**Hand-over after the visit to the joinery-tool distributor**

They want a 2 m folding rule for people who fit windows, stairs and kitchens. These users often work alone. They hold the rule out across an opening by one end, and with their present rule the far end folds before it reaches the other side.

What they need:

- **Reading:** 2 m from end face to end face, to accuracy class III (±1.4 mm over the full length). Millimetre divisions on both edges of both faces. The ends get butted against masonry all day.
- **Reach:** opened fully and held level by its end section alone, on edge or flat, it must stay straight under its own weight.
- **Opening force:** they would like a section to let go at about 3 N, pushed at its end. If that conflicts with reach, reach comes first.
- **Pocket:** their work trousers have a sewn rule pocket. Folded, the rule may be at most 270 mm long, 42 mm thick and 20 mm wide.
- **Mass:** 140 g at most.
- **Life:** 15,000 full openings, about two years of daily use, in damp, dust and sweaty hands, with no adjustment by the user.

Volume is 200,000 a year. The price they accept leaves us about €3 a rule ex works, labour included.

As makers of hand measuring tools we can pay for good tooling at this volume. Labour is the limit: six people on the assembly benches, which is about three minutes a rule. Nobody will have time to adjust joints one by one.

## Design

**What the brief comes down to**

The hardest load is the rule's own weight. At 120 g, nine tenths of it hangs beyond the first joint with its centre 0.9 m away: 0.108 kg × 9.81 × 0.9 m = 0.95 N m. Every joint is made alike, so every joint must hold that, both on edge and flat.

The 3 N wish conflicts with this. At the end of a 200 mm section, 3 N is only 0.6 N m, and such a joint would fold under the rule's weight. Reach has priority, so I accept a stiffer joint.

**Dividing 2 m to suit the pocket**

1. **Ten slats on a 200 mm pitch.** Each jointed end runs 20 mm past its pivot, so the block is 240 mm long. Eight slats of 250 mm would give 290 mm, too long for the pocket. Twelve would need eleven joints and stack to 11 × 3.7 + 3 = 43.7 mm, too thick. Ten stack to 9 × 3.7 + 3 = 36.3 mm, rivets apart.

2. **Beech, 16 × 3 mm, grain lengthwise.** The slats total 113 cm³ before pockets. In aluminium that is 305 g and in glass-filled nylon about 150 g, both over the limit before any joints are added. Beech is about 80 g, and is cheap as planed strip. A 20 mm width would fill the pocket and add 20 g.

3. **Why 3 mm thick.** A plain slat sees 950 N mm / 24 mm³ = 40 MPa when held flat. At 4 mm the block grows to 46.3 mm. At 2 mm the spring's pocket and the rivet head's counterbore, 1.1 mm each, would meet.

**A joint that stays straight**

4. **A catch, not friction.** A plain friction joint with oiled plates (coefficient 0.15, mean radius 10 mm) would need about 630 N of clamping. Under a 5.4 mm washer that is 42 MPa on the wood, far more than beech carries across the grain. Instead, a long boss on the lower plate drops into a matching socket on the upper one. Both forms are symmetrical, so the joint catches folded and straight.

5. **A long boss with 55° walls.** The spring presses with 54 N, and the straight flanks end 14.5 mm from the pivot. With friction 0.15 the boss begins to climb at 54 N × 2.01 × 14.5 mm = 1.57 N m. Walls at 45° would give 1.06 N m, a thin margin: at friction 0.1 and after 0.1 mm of wear, 48 N × 1.22 × 14.5 mm = 0.85 N m would be left, and the rule would fold. A boss half as long would have a lever of 6.5 mm and hold about 0.7 N m.

6. **The boss is 0.07 mm a side larger than the socket.** It therefore seats on its slopes without play, 0.1 mm short of the bottom, and can sink by that much as they wear. To leave the catch it lifts 0.5 mm. Between catches it slides on the flat, where friction holds a section at any angle.

7. **A leaf spring inside the joint.** There is 1.7 mm between the pocket floor in the wood and the hollow of the boss. Two coils of 0.8 mm wire would close at 1.6 mm and leave no room for the lift. A bowed 0.8 mm strip has 0.85 mm to go before it lies flat, or 0.70 mm after paint and plating.

8. **A stepped rivet sets the preload.** Its neck bears on the spring, and its upper shoulder stops the washer. The distance between them is 4.05 mm however hard the tail is peened, so nobody adjusts a joint.

**Keeping nine joints from spoiling the length**

9. **The catch sets the length, not the pivot.** The 3 mm shank runs in 3.2 mm holes. Each plate could shift 0.1 mm, so nine joints could add 1.8 mm, more than class III allows. The sloped ends of the boss centre each joint lengthwise instead.

10. **Pitch within ±0.1 mm.** Ten slats all wrong the same way then give ±1.0 mm. The pivot holes and the claws' pilots, which place the plates, are cut in one set-up at both ends, from the zero of the ticks.

11. **Steel caps at both ends.** Their outer faces are the ends of the scale, so the wood stops 0.3 mm short. They lie flush. Each hides two divisions, whose lines are stamped 0.1 mm deep into its faces.

12. **Engraved ticks.** V-cuts 0.15 mm deep take a wiped-in black. They are 3, 3.8 and 4.5 mm long for 1, 5 and 10 mm. Figures and class mark are printed artwork, to follow.

**How each piece is made**

There are 57 pieces. Each joint piece is needed 1.8 million times a year, which pays for its own tooling.

- **Slats (10), beech:** sawn from dried strip, routed on both faces, painted yellow, wiped with black, varnished. Pockets have round corners, and at least 1.75 mm of wood stays under the spring pocket beside the rivet's head, ticks counted.
- **Boss and socket plates (9 + 9), cold-rolled strip as strong as S355, 0.3 mm:** progressive die, case-hardened against wear, brass-plated, oiled. The lips stay soft for crimping.
- **Leaf springs (9), spring steel:** stamped from hard strip, stress-relieved and oiled. They are not electroplated, which could embrittle them.
- **Rivets (9), C10C:** cold-headed and nickel-plated. Turning them from 5.5 mm bar would make more than half the metal into chips, and take longer.
- **Washers (9), strip as strong as the plates', 0.4 mm:** pierced and blanked, nickel-plated.
- **End caps (2), DC01, 0.3 mm:** notched and stamped with their lines in one die, bent to a U, nickel-plated.

No standard parts are bought. Wood strip, steel strip, wire and coatings are.

**Building the stack from the bottom**

1. Push the caps on the first and last slats against a length gauge and stake them.
2. Crimp a socket plate under each slat that has one.
3. Stand a rivet on the anvil and lay the slat's boss end over it. Thread on spring and boss plate, press in the claws and crimp the lips.
4. Start with the last slat. Lay the next on its rivet, add the washer and peen the tail.
5. Repeat upwards with the block folded. The top slat's free end springs up 3 mm to let a flat anvil in under the rivet head.
6. Work every joint and compare the open rule with a master.

**Check against the brief**

The model below has no cure for the sag of the open rule; the distributor's answer on it holds up the release.

- **Length, ±1.4 mm:** to be tested. The pitch tolerance uses ±1.0 mm; whether the other 0.4 covers plates, caps and swelling in damp has to be worked out.
- **Ends against masonry:** to be tested. The caps are soft steel, 0.3 mm thick, and their wear shortens the scale; if they don't last, they must be hardened or thicker.
- **Divisions on both edges of both faces:** met, though at each joint the crimped lips keep the ticks 1.2 mm short of the edge; where a plate covers the wood, the neighbouring slat takes over. At each end the two lines stamped into the cap stand in for those it hides.
- **Straight on edge:** missed strictly, as the wood bends by an estimated 60 mm at the far end. Whether the joints hold is to be tested: they begin to climb at 1.57 N m, against 0.95. Friction 0.1 and 0.1 mm of wear together still leave 48 N × 1.78 × 14.5 mm = 1.24 N m. 
- **Straight when flat:** missed. Slats 3 mm thick are too limber this way up, and I expect the far end to hang down by about a metre; 4 mm slats would not fit the pocket. I must ask the distributor whether reach on edge alone, with its 60 mm of sag, will do. Whether the joints hold is to be tested. The plates begin to gape at about 54 N × 16.3 mm = 0.88 N m, against 0.95 for a level rule and an estimated 0.76 for a sagging one. After 0.1 mm of wear, 48 N × 16.3 mm = 0.78 N m is left. To hold a level rule, the boss must be longer, with plates and slat ends to suit.
- **Letting go at 3 N:** missed. The boss begins to climb at 1.57 N m / 0.2 m = 7.9 N and needs somewhat more to let go, the price of the reach. Even 45° walls would need 5.3 N.
- **Pocket:** met. 240 mm long (limit 270) and 16 mm wide (20); 36.75 mm thick over the rivets, about 37.5 with coats (42).
- **Mass, 140 g:** met, 120 g.
- **15,000 openings in damp and dust:** to be tested. Nothing is sealed; paint, plating and oil have to keep rust and swelling away. The spring is the main doubt: out of the catch, I estimate 1,400 MPa at the edge of its hole, close to the limit of hard strip. A softer spring would not hold the open rule. The present spring's fatigue life must be calculated; if that falls short, the eye and the boss over it must be wider.
- **€3 and three minutes:** not costed. Beech strip, press and heading tools, and joints without adjustment serve them. Both sums are still owed: 57 pieces in 180 s leave 3.2 s each, crimping and peening included.

Two more points remain. The wood is weakest at the pivots, with an estimated section modulus of 8 to 10 mm³ against 24 in the plain slat. Held flat, at 0.95 N m, it would see 95 to 119 MPa there on its own, about what breaks beech, so it relies on the crimped plates. This stays open until their share of the load is known; if it is too small, they must be thicker. The open rule also steps down 3.7 mm at each joint, 33.3 mm from end to end.

design.py (build123d, millimetres) builds the pieces and their assembly, and ends with product, the parts list, where each made piece names the folder of its shop programs. Its other words: bodies: what moves as one, the first standing still; joins: how the copies of a body hold; joints: a tree, each at 0 in the pose drawn; after: joints that move first; holds_by: the pair that keeps a setting, or hand, or load; flexible: thin and springy; followers: pushed along until they touch; springs: their two ends; order: each copy with the way it comes from, and how far; show: about six seconds of the product at work; stands: false if it is held, hung or bolted down; set: formed after fitting; yearly: how many are made in a year; spec: the ratings, loads, sizes and flows of such a product.

FILE: design.py
"""Wooden folding rule, 2 m: ten slats, nine riveted spring joints, two end caps."""
from math import asin, cos, degrees, radians, sin, tan

from build123d import *


# Slats: x is the scale, from 0 to PITCH; the underside is z = 0
SLATS = 10
PITCH = 200
WIDTH = 16
THICK = 3
OVERHANG = 20  # also the radius of a jointed end
BEVEL = 0.9  # 45 degree chamfer under the plates' lips
RUNOUT_X, RUNOUT_L = 19, 6  # from the pivot: where a narrowed end begins to widen, and over what length
POCKET_MARGIN = 0.6  # round the flat of a socket
SPRING_ROOM = 0.25  # round the spring's eye and past its tips
SPRING_POCKET, SPRING_POCKET_W = 1.1, 6  # depth, and width beside the wings
SEAT_D, SEAT_DEPTH = 5.5, 0.7  # the washer's counterbore
HEAD_SEAT_D, NECK_HOLE_D = 6, 4.3  # the rivet's head lies under the ledge between these
PIVOT_HOLE_D = 3.2  # in wood, plates and spring

# Graduation: shallow V-cuts along both edges; the underside has the same
VEE = 90
TICK_DEPTH = 0.15
TICK_LENGTH = {10: 4.5, 5: 3.8, 1: 3}  # by the millimetres that a tick stands for

# Joint plates: case-hardened and oiled; only the lips stay soft
SHEET = 0.3  # plates and caps
PLATE_BEND_R = 0.5  # the wood's edge is broken by as much
CORNER_R = 0.4  # of punched outlines
PLATE_L = 35
FLANGE = 2.6  # straight part before crimping
LIP, LIP_R = 0.9, 0.9  # the edge of a flange, which is crimped over the bevel
SOCKET_L, SOCKET_W, SOCKET_R = 32, 9.1, 1.5  # flat floor; the boss's hollow is just wide enough for the spring's eye
EMBOSS_H, EMBOSS_R = 0.6, 0.3  # of boss and socket; the edges that ride on each other are rounded
WALL = 55  # steepness of their walls, in degrees
NEST = 0.1  # the boss seats on its slopes, without play, so far short of the socket's bottom, and sinks as they wear
CLAW_X, CLAW_Y = 5, 6.2  # lanced tabs that bite into the wood
CLAW_L, CLAW_W = 1.4, 1
PILOT_D = 0.85

# Leaf spring: a bowed strip with an eye for the rivet and tapered wings
SPRING_L, SPRING_W, SPRING_TIP_W, SPRING_T = 31.5, 3.4, 1.5, 0.8
EYE_D, WING_ROOT_R = 9.2, 4.5
CROWN_L = 17  # between the middles of its two long bends
SPRING_R = 80
BOW = 0.85  # in a joint that has caught; paint and plating take 0.15 of it
PRELOAD = 0.8  # the free spring is bowed so much more: with the coats, 54 N in the catch, 83 N out of it

# Rivet and washer
SHANK_D, TENON_D, NECK_D = 3, 2.3, 4  # the neck bears on the spring
HEAD_D, HEAD_H, HEAD_DOME = 5.5, 0.5, 0.2
HEAD_PROUD, HEAD_PLAY = 0.35, 0.95  # out of the slat, and under its ledge; paint and plating take 0.25 of each
TAIL_D, TAIL_H, TAIL_DOME = 3.4, 0.4, 0.2
DIMPLE_D, DIMPLE_DEPTH = 1.4, 0.3
WASHER_D = 5.4
WASHER_HOLE_D, WASHER_T = 2.5, 0.4

# End cap, let in flush
CAP_BEND_R = 0.3  # the wood's edge is broken by as much
BAND = 2.2  # its reach at the slat's edges
TONGUE_REACH, TONGUE_ROOT_W, TONGUE_TIP_W = 5, 9.5, 5
RECESS_REACH, RECESS_R = 5.3, 2  # the flanks of the recess hold the tongue sideways
HOOK_X, HOOK_L, HOOK_LEAN = 4.4, 0.6, 30  # the tongue's tip is staked into a V-groove
GROOVE_L, GROOVE_DEPTH = 6, 0.7
CAP_TICK_DEPTH = 0.1  # of the lines stamped for the millimetres that a cap hides

SWING = {1: -12.5, SLATS - 1: -11.5}

# Sizes that follow from those above
CLIMB = EMBOSS_H - NEST  # the lift of a joint out of its catch
WALL_RUN = tan(radians(90 - WALL))  # sideways, for each millimetre of a wall's height
GRIP_W = WIDTH - 2 * SHEET  # of the wood between a plate's flanges
WEB_W = GRIP_W - 2 * PLATE_BEND_R  # flat part of a plate
RUNOUT_W = SHEET + BEVEL
GROOVE_X = HOOK_X + GROOVE_DEPTH * tan(radians(HOOK_LEAN))
TONGUE_FLAT = HOOK_X + HOOK_L + SHEET / 2  # its reach before staking
RISE = THICK + 2 * SHEET + NEST  # from slat to slat
CROWN_Z = THICK + EMBOSS_H - BOW - SPRING_T  # where the rivet's neck bears, in the lower slat
NECK_L = CROWN_Z + HEAD_PROUD - HEAD_H
HEAD_SEAT_DEPTH = HEAD_H - HEAD_PROUD + HEAD_PLAY  # coated, the head meets its ledge as the spring comes flat
SHANK_L = RISE + THICK - SEAT_DEPTH - CROWN_Z
WING = (SPRING_L - CROWN_L) / 2
WING_ROOT = (EYE_D ** 2 - SPRING_W ** 2) ** 0.5 / 2
UP = (Align.CENTER, Align.CENTER, Align.MIN)
DOWN = (Align.CENTER, Align.CENTER, Align.MAX)
CLAWS = [Rot(0, 0, turn) * Pos(CLAW_X, y, SHEET / 2) for turn in (0, 180) for y in (-CLAW_Y, CLAW_Y)]  # their roots


def tick_step(x):
    return next(step for step in TICK_LENGTH if x % step == 0)


def tick_places(near_joint, far_joint):
    """The millimetres that a face shows, counted from the end where its own plate would lie."""
    cap = int(BAND) + 1
    return range(int(PLATE_L / 2) + 1 if near_joint else cap, PITCH + OVERHANG - 1 if far_joint else PITCH - cap + 1)


def socket_outline(margin):
    """Length, width and corner radius of the socket's floor, grown by a margin all round."""
    return SOCKET_L + 2 * margin, SOCKET_W + 2 * margin, SOCKET_R + margin


def cap_side(reach):
    """One side of the cap in plan, from the end of the scale to where the tongue's flank has that reach."""
    taper = (TONGUE_ROOT_W - TONGUE_TIP_W) / 2 / (TONGUE_REACH - BAND)
    return [(0, WIDTH / 2), (BAND, WIDTH / 2), (BAND, TONGUE_ROOT_W / 2), (reach, TONGUE_ROOT_W / 2 - taper * (reach - BAND))]


def vee_cut(length, depth, angle=VEE):
    """A V-groove along y, centred on the origin, below z = 0."""
    half = depth * tan(radians(angle / 2))
    with BuildPart() as cut:
        with BuildSketch(Plane.XZ):
            Polygon((-half, 0), (0, -depth), (half, 0), align=None)
        extrude(amount=length / 2, both=True)
    return cut.part


def plate_seat(boss):
    """The room for a plate that lies on z = 0: narrowed and bevelled edges, a pocket, pilots and the claws' bites."""
    y = GRIP_W / 2
    with BuildPart() as cut:
        with BuildSketch(Plane.YZ.offset(RUNOUT_X)) as edge:
            Polygon((y - PLATE_BEND_R, 0), (y, -PLATE_BEND_R), (y, BEVEL - THICK), (y - BEVEL, -THICK), (WIDTH, -THICK), (WIDTH, 0), align=None)
        extrude(edge.sketch, amount=RUNOUT_X + OVERHANG, dir=(-1, 0, 0))
        extrude(edge.sketch, amount=Vector(RUNOUT_L, RUNOUT_W).length, dir=(RUNOUT_L, RUNOUT_W, 0))
        mirror(about=Plane.XZ)
        with BuildSketch():
            if boss:
                SlotOverall(SPRING_L + 2 * SPRING_ROOM, SPRING_POCKET_W)
                Circle(EYE_D / 2 + SPRING_ROOM)
            else:
                RectangleRounded(*socket_outline(POCKET_MARGIN))
        extrude(amount=-SPRING_POCKET if boss else -EMBOSS_H)  # the socket's back bears on its floor
        with Locations(CLAWS):
            Box(SHEET, CLAW_W, CLAW_L, align=DOWN)
            Cylinder(PILOT_D / 2, CLAW_L + SHEET / 2, align=DOWN)
    return cut.part


def cap_seat():
    """The room for one leg of a cap in the face z = 0; the end of the scale is x = 0."""
    side = cap_side(RECESS_REACH)
    with BuildPart() as cut:
        with BuildSketch() as recess:
            Polygon(*[(x, -y) for x, y in side], *reversed(side), align=None)
            fillet(recess.vertices().group_by(Axis.X)[-1], RECESS_R)
        extrude(amount=-SHEET)
        add(Pos(SHEET, 0, -SHEET) * vee_cut(WIDTH, CAP_BEND_R))
        add(Pos(GROOVE_X, 0, 0) * vee_cut(GROOVE_L, SHEET + GROOVE_DEPTH, 2 * HOOK_LEAN))
    return cut.part


def slat(boss_end, socket_end):
    """A slat with a boss plate on top at x = 0 and a socket plate underneath at x = PITCH, or a cap instead."""
    top, under = Pos(0, 0, THICK), Pos(PITCH, 0, 0) * Rot(0, 180, 0)
    start, end = (0 if boss_end else SHEET), (PITCH if socket_end else PITCH - SHEET)
    tick = {step: Pos(0, (WIDTH - length) / 2) * vee_cut(length, TICK_DEPTH) for step, length in TICK_LENGTH.items()}
    with BuildPart() as wood:
        with BuildSketch():
            with Locations(((start + end) / 2, 0)):
                Rectangle(end - start, WIDTH)
            with Locations([(0, 0)] * boss_end + [(PITCH, 0)] * socket_end):
                Circle(OVERHANG)
            Rectangle(3 * PITCH, WIDTH, mode=Mode.INTERSECT)
        extrude(amount=THICK)
        if boss_end:
            add(top * plate_seat(boss=True), mode=Mode.SUBTRACT)
            with Locations(Rot(180, 0, 0)):
                CounterBoreHole(NECK_HOLE_D / 2, HEAD_SEAT_D / 2, HEAD_SEAT_DEPTH)
        if socket_end:
            add(under * plate_seat(boss=False), mode=Mode.SUBTRACT)
            with Locations((PITCH, 0, THICK)):
                CounterBoreHole(PIVOT_HOLE_D / 2, SEAT_D / 2, SEAT_DEPTH)
        if not (boss_end and socket_end):
            capped = Pos(PITCH, 0, 0) * Rot(0, 0, 180) if boss_end else Pos()
            add([capped * face * cap_seat() for face in (top, Rot(180, 0, 0))], mode=Mode.SUBTRACT)
        scales = (top, tick_places(boss_end, socket_end)), (under, tick_places(socket_end, boss_end))
        add([face * Pos(x, 0) * Rot(0, 0, edge) * tick[tick_step(x)] for face, places in scales for x in places for edge in (0, 180)],
            mode=Mode.SUBTRACT)
    return wood.part


def make_first_slat():
    return slat(boss_end=False, socket_end=True)


def make_inner_slat():
    return slat(boss_end=True, socket_end=True)


def make_last_slat():
    return slat(boss_end=True, socket_end=False)


def plate(boss_up, crimped):
    """A channel that lies on the wood at z = 0; crimping turns the lips of its flanges over the bevels."""
    outer, inner = (Plane.XY.offset(SHEET), Plane.XY) if boss_up else (-Plane.XY, -Plane.XY.offset(SHEET))
    with BuildPart() as channel:
        with BuildSketch(Plane.YZ):
            with BuildLine():
                web = Line((0, 0), (WEB_W / 2, 0))
                bend = JernArc(web @ 1, web % 1, PLATE_BEND_R, -90)
                if crimped:
                    knee = Vector(GRIP_W / 2, BEVEL - THICK)
                    FilletPolyline(bend @ 1, knee, knee + Vector(0, -LIP).rotate(Axis.Z, -45), radius=LIP_R)
                else:
                    PolarLine(bend @ 1, FLANGE, -90)
                offset(amount=SHEET, side=Side.LEFT)
            make_face()
            mirror(about=Plane.YZ)
        extrude(amount=PLATE_L / 2, both=True)
        fillet(channel.edges().group_by(SortBy.LENGTH)[0], CORNER_R)
        for face, mode in ((outer, Mode.ADD), (inner, Mode.SUBTRACT)):
            with BuildSketch(face):
                RectangleRounded(*socket_outline((EMBOSS_H + NEST * boss_up) * WALL_RUN))
            extrude(amount=EMBOSS_H, taper=90 - WALL, mode=mode)
        crest = channel.faces().sort_by(Axis.Z)[-1]
        fillet((crest.outer_wire() if boss_up else crest.inner_wires()[0]).edges(), EMBOSS_R)
        with Locations(CLAWS):
            Box(CLAW_L, CLAW_W, SHEET, align=(Align.MIN, Align.CENTER, Align.CENTER), mode=Mode.SUBTRACT)
            Box(SHEET, CLAW_W, CLAW_L, align=DOWN)
        Hole(PIVOT_HOLE_D / 2)
    return channel.part


def make_boss_plate(crimped=True):
    """The boss stands away from the wood; the spring lies in its hollow back."""
    return plate(True, crimped)


def make_socket_plate(crimped=True):
    """A like form sunk toward the wood: it takes the boss when the slats are folded or in line."""
    return plate(False, crimped)


def make_leaf_spring():
    """The crown lies on the rivet's neck at z = 0; the wings rise to the floor of the boss."""
    with BuildPart() as spring:
        with BuildSketch(Plane.XZ):
            with BuildLine():
                FilletPolyline((-SPRING_L / 2, SPRING_T + BOW), (-CROWN_L / 2, SPRING_T),
                               (CROWN_L / 2, SPRING_T), (SPRING_L / 2, SPRING_T + BOW), radius=SPRING_R)
                offset(amount=SPRING_T, side=Side.RIGHT)
            make_face()
        extrude(amount=EYE_D / 2, both=True)
        with BuildSketch() as outline:
            Polygon((WING_ROOT, -SPRING_W / 2), (SPRING_L / 2, -SPRING_TIP_W / 2), (SPRING_L / 2, SPRING_TIP_W / 2), (WING_ROOT, SPRING_W / 2), align=None)
            fillet(outline.vertices().group_by(Axis.X)[-1], CORNER_R)
            mirror(about=Plane.YZ)
            Circle(EYE_D / 2)
            fillet(outline.vertices().sort_by_distance((0, 0, 0))[:4], WING_ROOT_R)
            Circle(PIVOT_HOLE_D / 2, mode=Mode.SUBTRACT)
        extrude(amount=SPRING_T + BOW, mode=Mode.INTERSECT)
    return spring.part


def make_rivet():
    """Stepped rivet as set, domed at both ends; the neck bears on the spring at z = 0."""
    foot, tail = -NECK_L - HEAD_H, SHANK_L + WASHER_T
    with BuildPart() as rivet:
        with BuildSketch(Plane.XZ):
            with BuildLine():
                head = TangentArc((0, foot), (HEAD_D / 2, foot + HEAD_DOME), tangent=(1, 0))
                peen = TangentArc((0, tail + TAIL_H), (TAIL_D / 2, tail + TAIL_H - TAIL_DOME), tangent=(1, 0))
                Polyline(head @ 1, (HEAD_D / 2, -NECK_L), (NECK_D / 2, -NECK_L), (NECK_D / 2, 0), (SHANK_D / 2, 0), (SHANK_D / 2, SHANK_L),
                         (TENON_D / 2, SHANK_L), (TENON_D / 2, tail), (TAIL_D / 2, tail), peen @ 1)
                Line(head @ 0, peen @ 0)
            make_face()
        revolve(axis=Axis.Z)
        with Locations((0, 0, tail + TAIL_H)):
            Cone(0, DIMPLE_D / 2, DIMPLE_DEPTH, align=DOWN, mode=Mode.SUBTRACT)
    return rivet.part


def make_washer():
    with BuildPart() as washer:
        Cylinder(WASHER_D / 2, WASHER_T, align=UP)
        Hole(WASHER_HOLE_D / 2)
    return washer.part


def make_end_cap(staked=True):
    """The end of the scale is x = 0; the cap is symmetric about the slat's middle plane, z = 0."""
    half = THICK / 2 - SHEET
    if staked:
        leg = [(HOOK_X, half), (HOOK_X + HOOK_L * sin(radians(HOOK_LEAN)), half - HOOK_L * cos(radians(HOOK_LEAN)))]
    else:
        leg = [(TONGUE_FLAT, half)]
    line, edge = vee_cut(TICK_LENGTH[1], CAP_TICK_DEPTH), (WIDTH - TICK_LENGTH[1]) / 2
    with BuildPart() as cap:
        with BuildSketch(Plane.XZ):
            with BuildLine():
                FilletPolyline((SHEET, 0), (SHEET, half), *leg, radius=CAP_BEND_R)
                offset(amount=SHEET, side=Side.LEFT)
            make_face()
            mirror(about=Plane.XZ)
        extrude(amount=WIDTH / 2, both=True)
        side = cap_side(RECESS_REACH)
        with BuildSketch() as outline:
            Polygon(*[(x, -y) for x, y in side], *reversed(side), align=None)
            fillet(outline.vertices().group_by(Axis.X)[1], CORNER_R)
        extrude(amount=THICK, both=True, mode=Mode.INTERSECT)
        add([Rot(turn, 0, 0) * Pos(x, y, THICK / 2) * line for turn in (0, 180) for x in range(1, int(BAND) + 1) for y in (-edge, edge)],
            mode=Mode.SUBTRACT)
    return cap.part


# Joint n lies between slat n and slat n + 1 below it; out of its catch, it is lifted by CLIMB.
JOINTS = range(1, SLATS)
LIFT = {n: CLIMB if n in SWING else 0 for n in JOINTS}
PLACE = {SLATS: Rot(0, 0, 90 - SWING[SLATS - 1])}
for n in reversed(JOINTS):
    PLACE[n] = PLACE[n + 1] * Pos(0, 0, RISE + LIFT[n]) * Rot(0, 0, 180 + SWING.get(n, 0)) * Pos(-PITCH, 0, 0)

if __name__ == "__main__":
    inner_slat, boss_plate, socket_plate = make_inner_slat(), make_boss_plate(), make_socket_plate()
    leaf_spring, rivet, washer, end_cap = make_leaf_spring(), make_rivet(), make_washer(), make_end_cap()
    assembly = Compound(children=[
        PLACE[1] * make_first_slat(),  # First slat-1
        *[PLACE[n] * inner_slat for n in range(2, SLATS)],  # Inner slat
        PLACE[SLATS] * make_last_slat(),  # Last slat-1
        *[PLACE[n + 1] * Pos(0, 0, THICK) * boss_plate for n in JOINTS],  # Boss plate
        *[PLACE[n] * Pos(PITCH, 0, 0) * Rot(0, 180, 0) * socket_plate for n in JOINTS],  # Socket plate
        *[PLACE[n + 1] * Pos(0, 0, CROWN_Z) * leaf_spring for n in JOINTS],  # Leaf spring
        *[PLACE[n] * Pos(PITCH, 0, CROWN_Z - RISE) * rivet for n in JOINTS],  # Rivet
        *[PLACE[n] * Pos(PITCH, 0, THICK - SEAT_DEPTH) * washer for n in JOINTS],  # Washer
        PLACE[1] * Pos(0, 0, THICK / 2) * end_cap,  # End cap-1
        PLACE[SLATS] * Pos(PITCH, 0, THICK / 2) * Rot(0, 0, 180) * end_cap,  # End cap-2
    ])

WOOD = {1: "First slat-1", **{n: f"Inner slat-{n - 1}" for n in range(2, SLATS)}, SLATS: "Last slat-1"}
CAP = {1: "End cap-1", SLATS: "End cap-2"}
RAMP = degrees(asin(CLIMB * WALL_RUN / (SOCKET_L / 2 - SOCKET_R)))  # the turn in which a boss climbs out of its socket
STRIP = "structural steel S355"
ABOVE, BELOW = [0, 0, 1], [0, 0, -1]
YELLOW = "#c9a025 paint"


def pivot(n, z):
    """A point on the axis of joint n, z above the underside of its lower slat."""
    return list((PLACE[n + 1] * Pos(0, 0, z)).position)


def fittings(n):
    """What moves with slat n: the lower half of joint n - 1, the upper half of joint n, a cap."""
    lower = [f"Leaf spring-{n - 1}", f"Boss plate-{n - 1}"] if n > 1 else [CAP[n]]
    upper = [f"Socket plate-{n}", f"Rivet-{n}", f"Washer-{n}"] if n < SLATS else [CAP[n]]
    return lower + upper


def fit_slat(n):
    """Slat n gets its plates, and the rivet that centres its spring and boss plate; then it goes onto the stack."""
    steps = [{"put": [WOOD[n]]}]
    if n in CAP:
        outward = (PLACE[n] * Pos(1 if n > 1 else -1, 0, 0)).position - PLACE[n].position
        steps += [{"put": [CAP[n]], "from": list(outward), "travel": 10}]
    if n < SLATS:
        steps += [{"put": [f"Socket plate-{n}"], "from": BELOW, "travel": 10}]
    if n > 1:
        steps += [{"put": [f"{piece}-{n - 1}"], "from": way, "travel": 10}
                  for piece, way in (("Rivet", BELOW), ("Leaf spring", ABOVE), ("Boss plate", ABOVE))]
    if n == SLATS:
        return steps
    return [{"group": f"slat {n}", "steps": steps}, {"put": [f"@slat {n}"], "from": ABOVE, "travel": 15},
            {"put": [f"Washer-{n}"], "from": ABOVE, "travel": 10}]


def opening(joints, seconds):
    """Folded joints climb out of their catches, swing round in a zigzag and snap into line."""
    return [{"move": {f"joint {n}.turn": (-1) ** n * angle - SWING.get(n, 0) for n in joints}
             | {f"joint {n}.slide": lift for n in joints if n not in SWING}, "seconds": time}
            for angle, lift, time in ((RAMP, CLIMB, 0.15), (180 - RAMP, CLIMB, seconds), (180, 0, 0.1))]


product = {
    "name": "Wooden folding rule, 2 m",
    "yearly": 200000,
    "pieces": {
        "First slat": {"folder": "first_slat", "material": "beech", "finish": YELLOW},
        "Inner slat": {"folder": "inner_slat", "material": "beech", "finish": YELLOW},
        "Last slat": {"folder": "last_slat", "material": "beech", "finish": YELLOW},
        "Boss plate": {"folder": "boss_plate", "material": STRIP, "finish": "brass", "set": True},
        "Socket plate": {"folder": "socket_plate", "material": STRIP, "finish": "brass", "set": True},
        "Leaf spring": {"folder": "leaf_spring", "material": "spring steel", "finish": "blackened steel", "flexible": True},
        "Rivet": {"folder": "rivet", "material": "cold-heading steel C10C", "finish": "nickel", "set": True},
        "Washer": {"folder": "washer", "material": STRIP, "finish": "nickel"},
        "End cap": {"folder": "end_cap", "material": "steel DC01", "finish": "nickel", "set": True},
    },
    # A rivet and its washer are free to turn with either slat; they count with the upper one
    "bodies": {f"slat {n}": [WOOD[n], *fittings(n)] for n in reversed(WOOD)},
    "joins": [[f"Boss plate-{n}", WOOD[n + 1], "crimp"] for n in JOINTS]
    + [[f"Socket plate-{n}", WOOD[n], "crimp"] for n in JOINTS]
    + [[f"Rivet-{n}", f"Washer-{n}", "stake"] for n in JOINTS]
    + [[CAP[n], WOOD[n], "stake"] for n in CAP],
    # All nine joints are alike: they turn all round, the boss's slopes lift them, and the spring draws them down.
    "joints": [{"name": f"joint {n}", "type": "turn-slide", "on": f"slat {n + 1}", "moves": f"slat {n}",
                "at": pivot(n, THICK + SHEET), "axis": ABOVE, "range": [-LIFT[n], BOW - LIFT[n]],
                "holds_by": [f"Boss plate-{n}", f"Socket plate-{n}"],
                **({} if n in SWING else {"after": {f"joint {n}.slide": CLIMB}})} for n in reversed(JOINTS)],
    "followers": [{"joint": f"joint {n}.slide", "between": [f"Socket plate-{n}", f"Boss plate-{n}"], "toward": -1} for n in SWING],
    # A spring bears with both tips on the boss's floor; "from" is the point midway between them
    "springs": [{"copy": f"Leaf spring-{n}", "from": [f"slat {n + 1}", pivot(n, THICK + EMBOSS_H)],
                 "to": [f"slat {n}", pivot(n, CROWN_Z + LIFT[n])]} for n in JOINTS],
    # The block stays folded: the top slat's free end springs up 3 mm, and a flat anvil that bridges the block
    # lies under its rivet's head, holds the rivet up and backs it while the tail is peened
    "order": [step for n in reversed(WOOD) for step in fit_slat(n)],
    "show": [{"move": {f"joint {n}.turn": -SWING[n] for n in SWING}, "seconds": 0.8},
             *opening([1], 1.1), *opening([2], 1.1), *opening(JOINTS[2:], 2.3)],
    "spec": {"grams": 120, "loads": [{"joint": "joint 8.turn", "newton_metres": 1}]},  # what each catch must hold
    "stands": False,
}
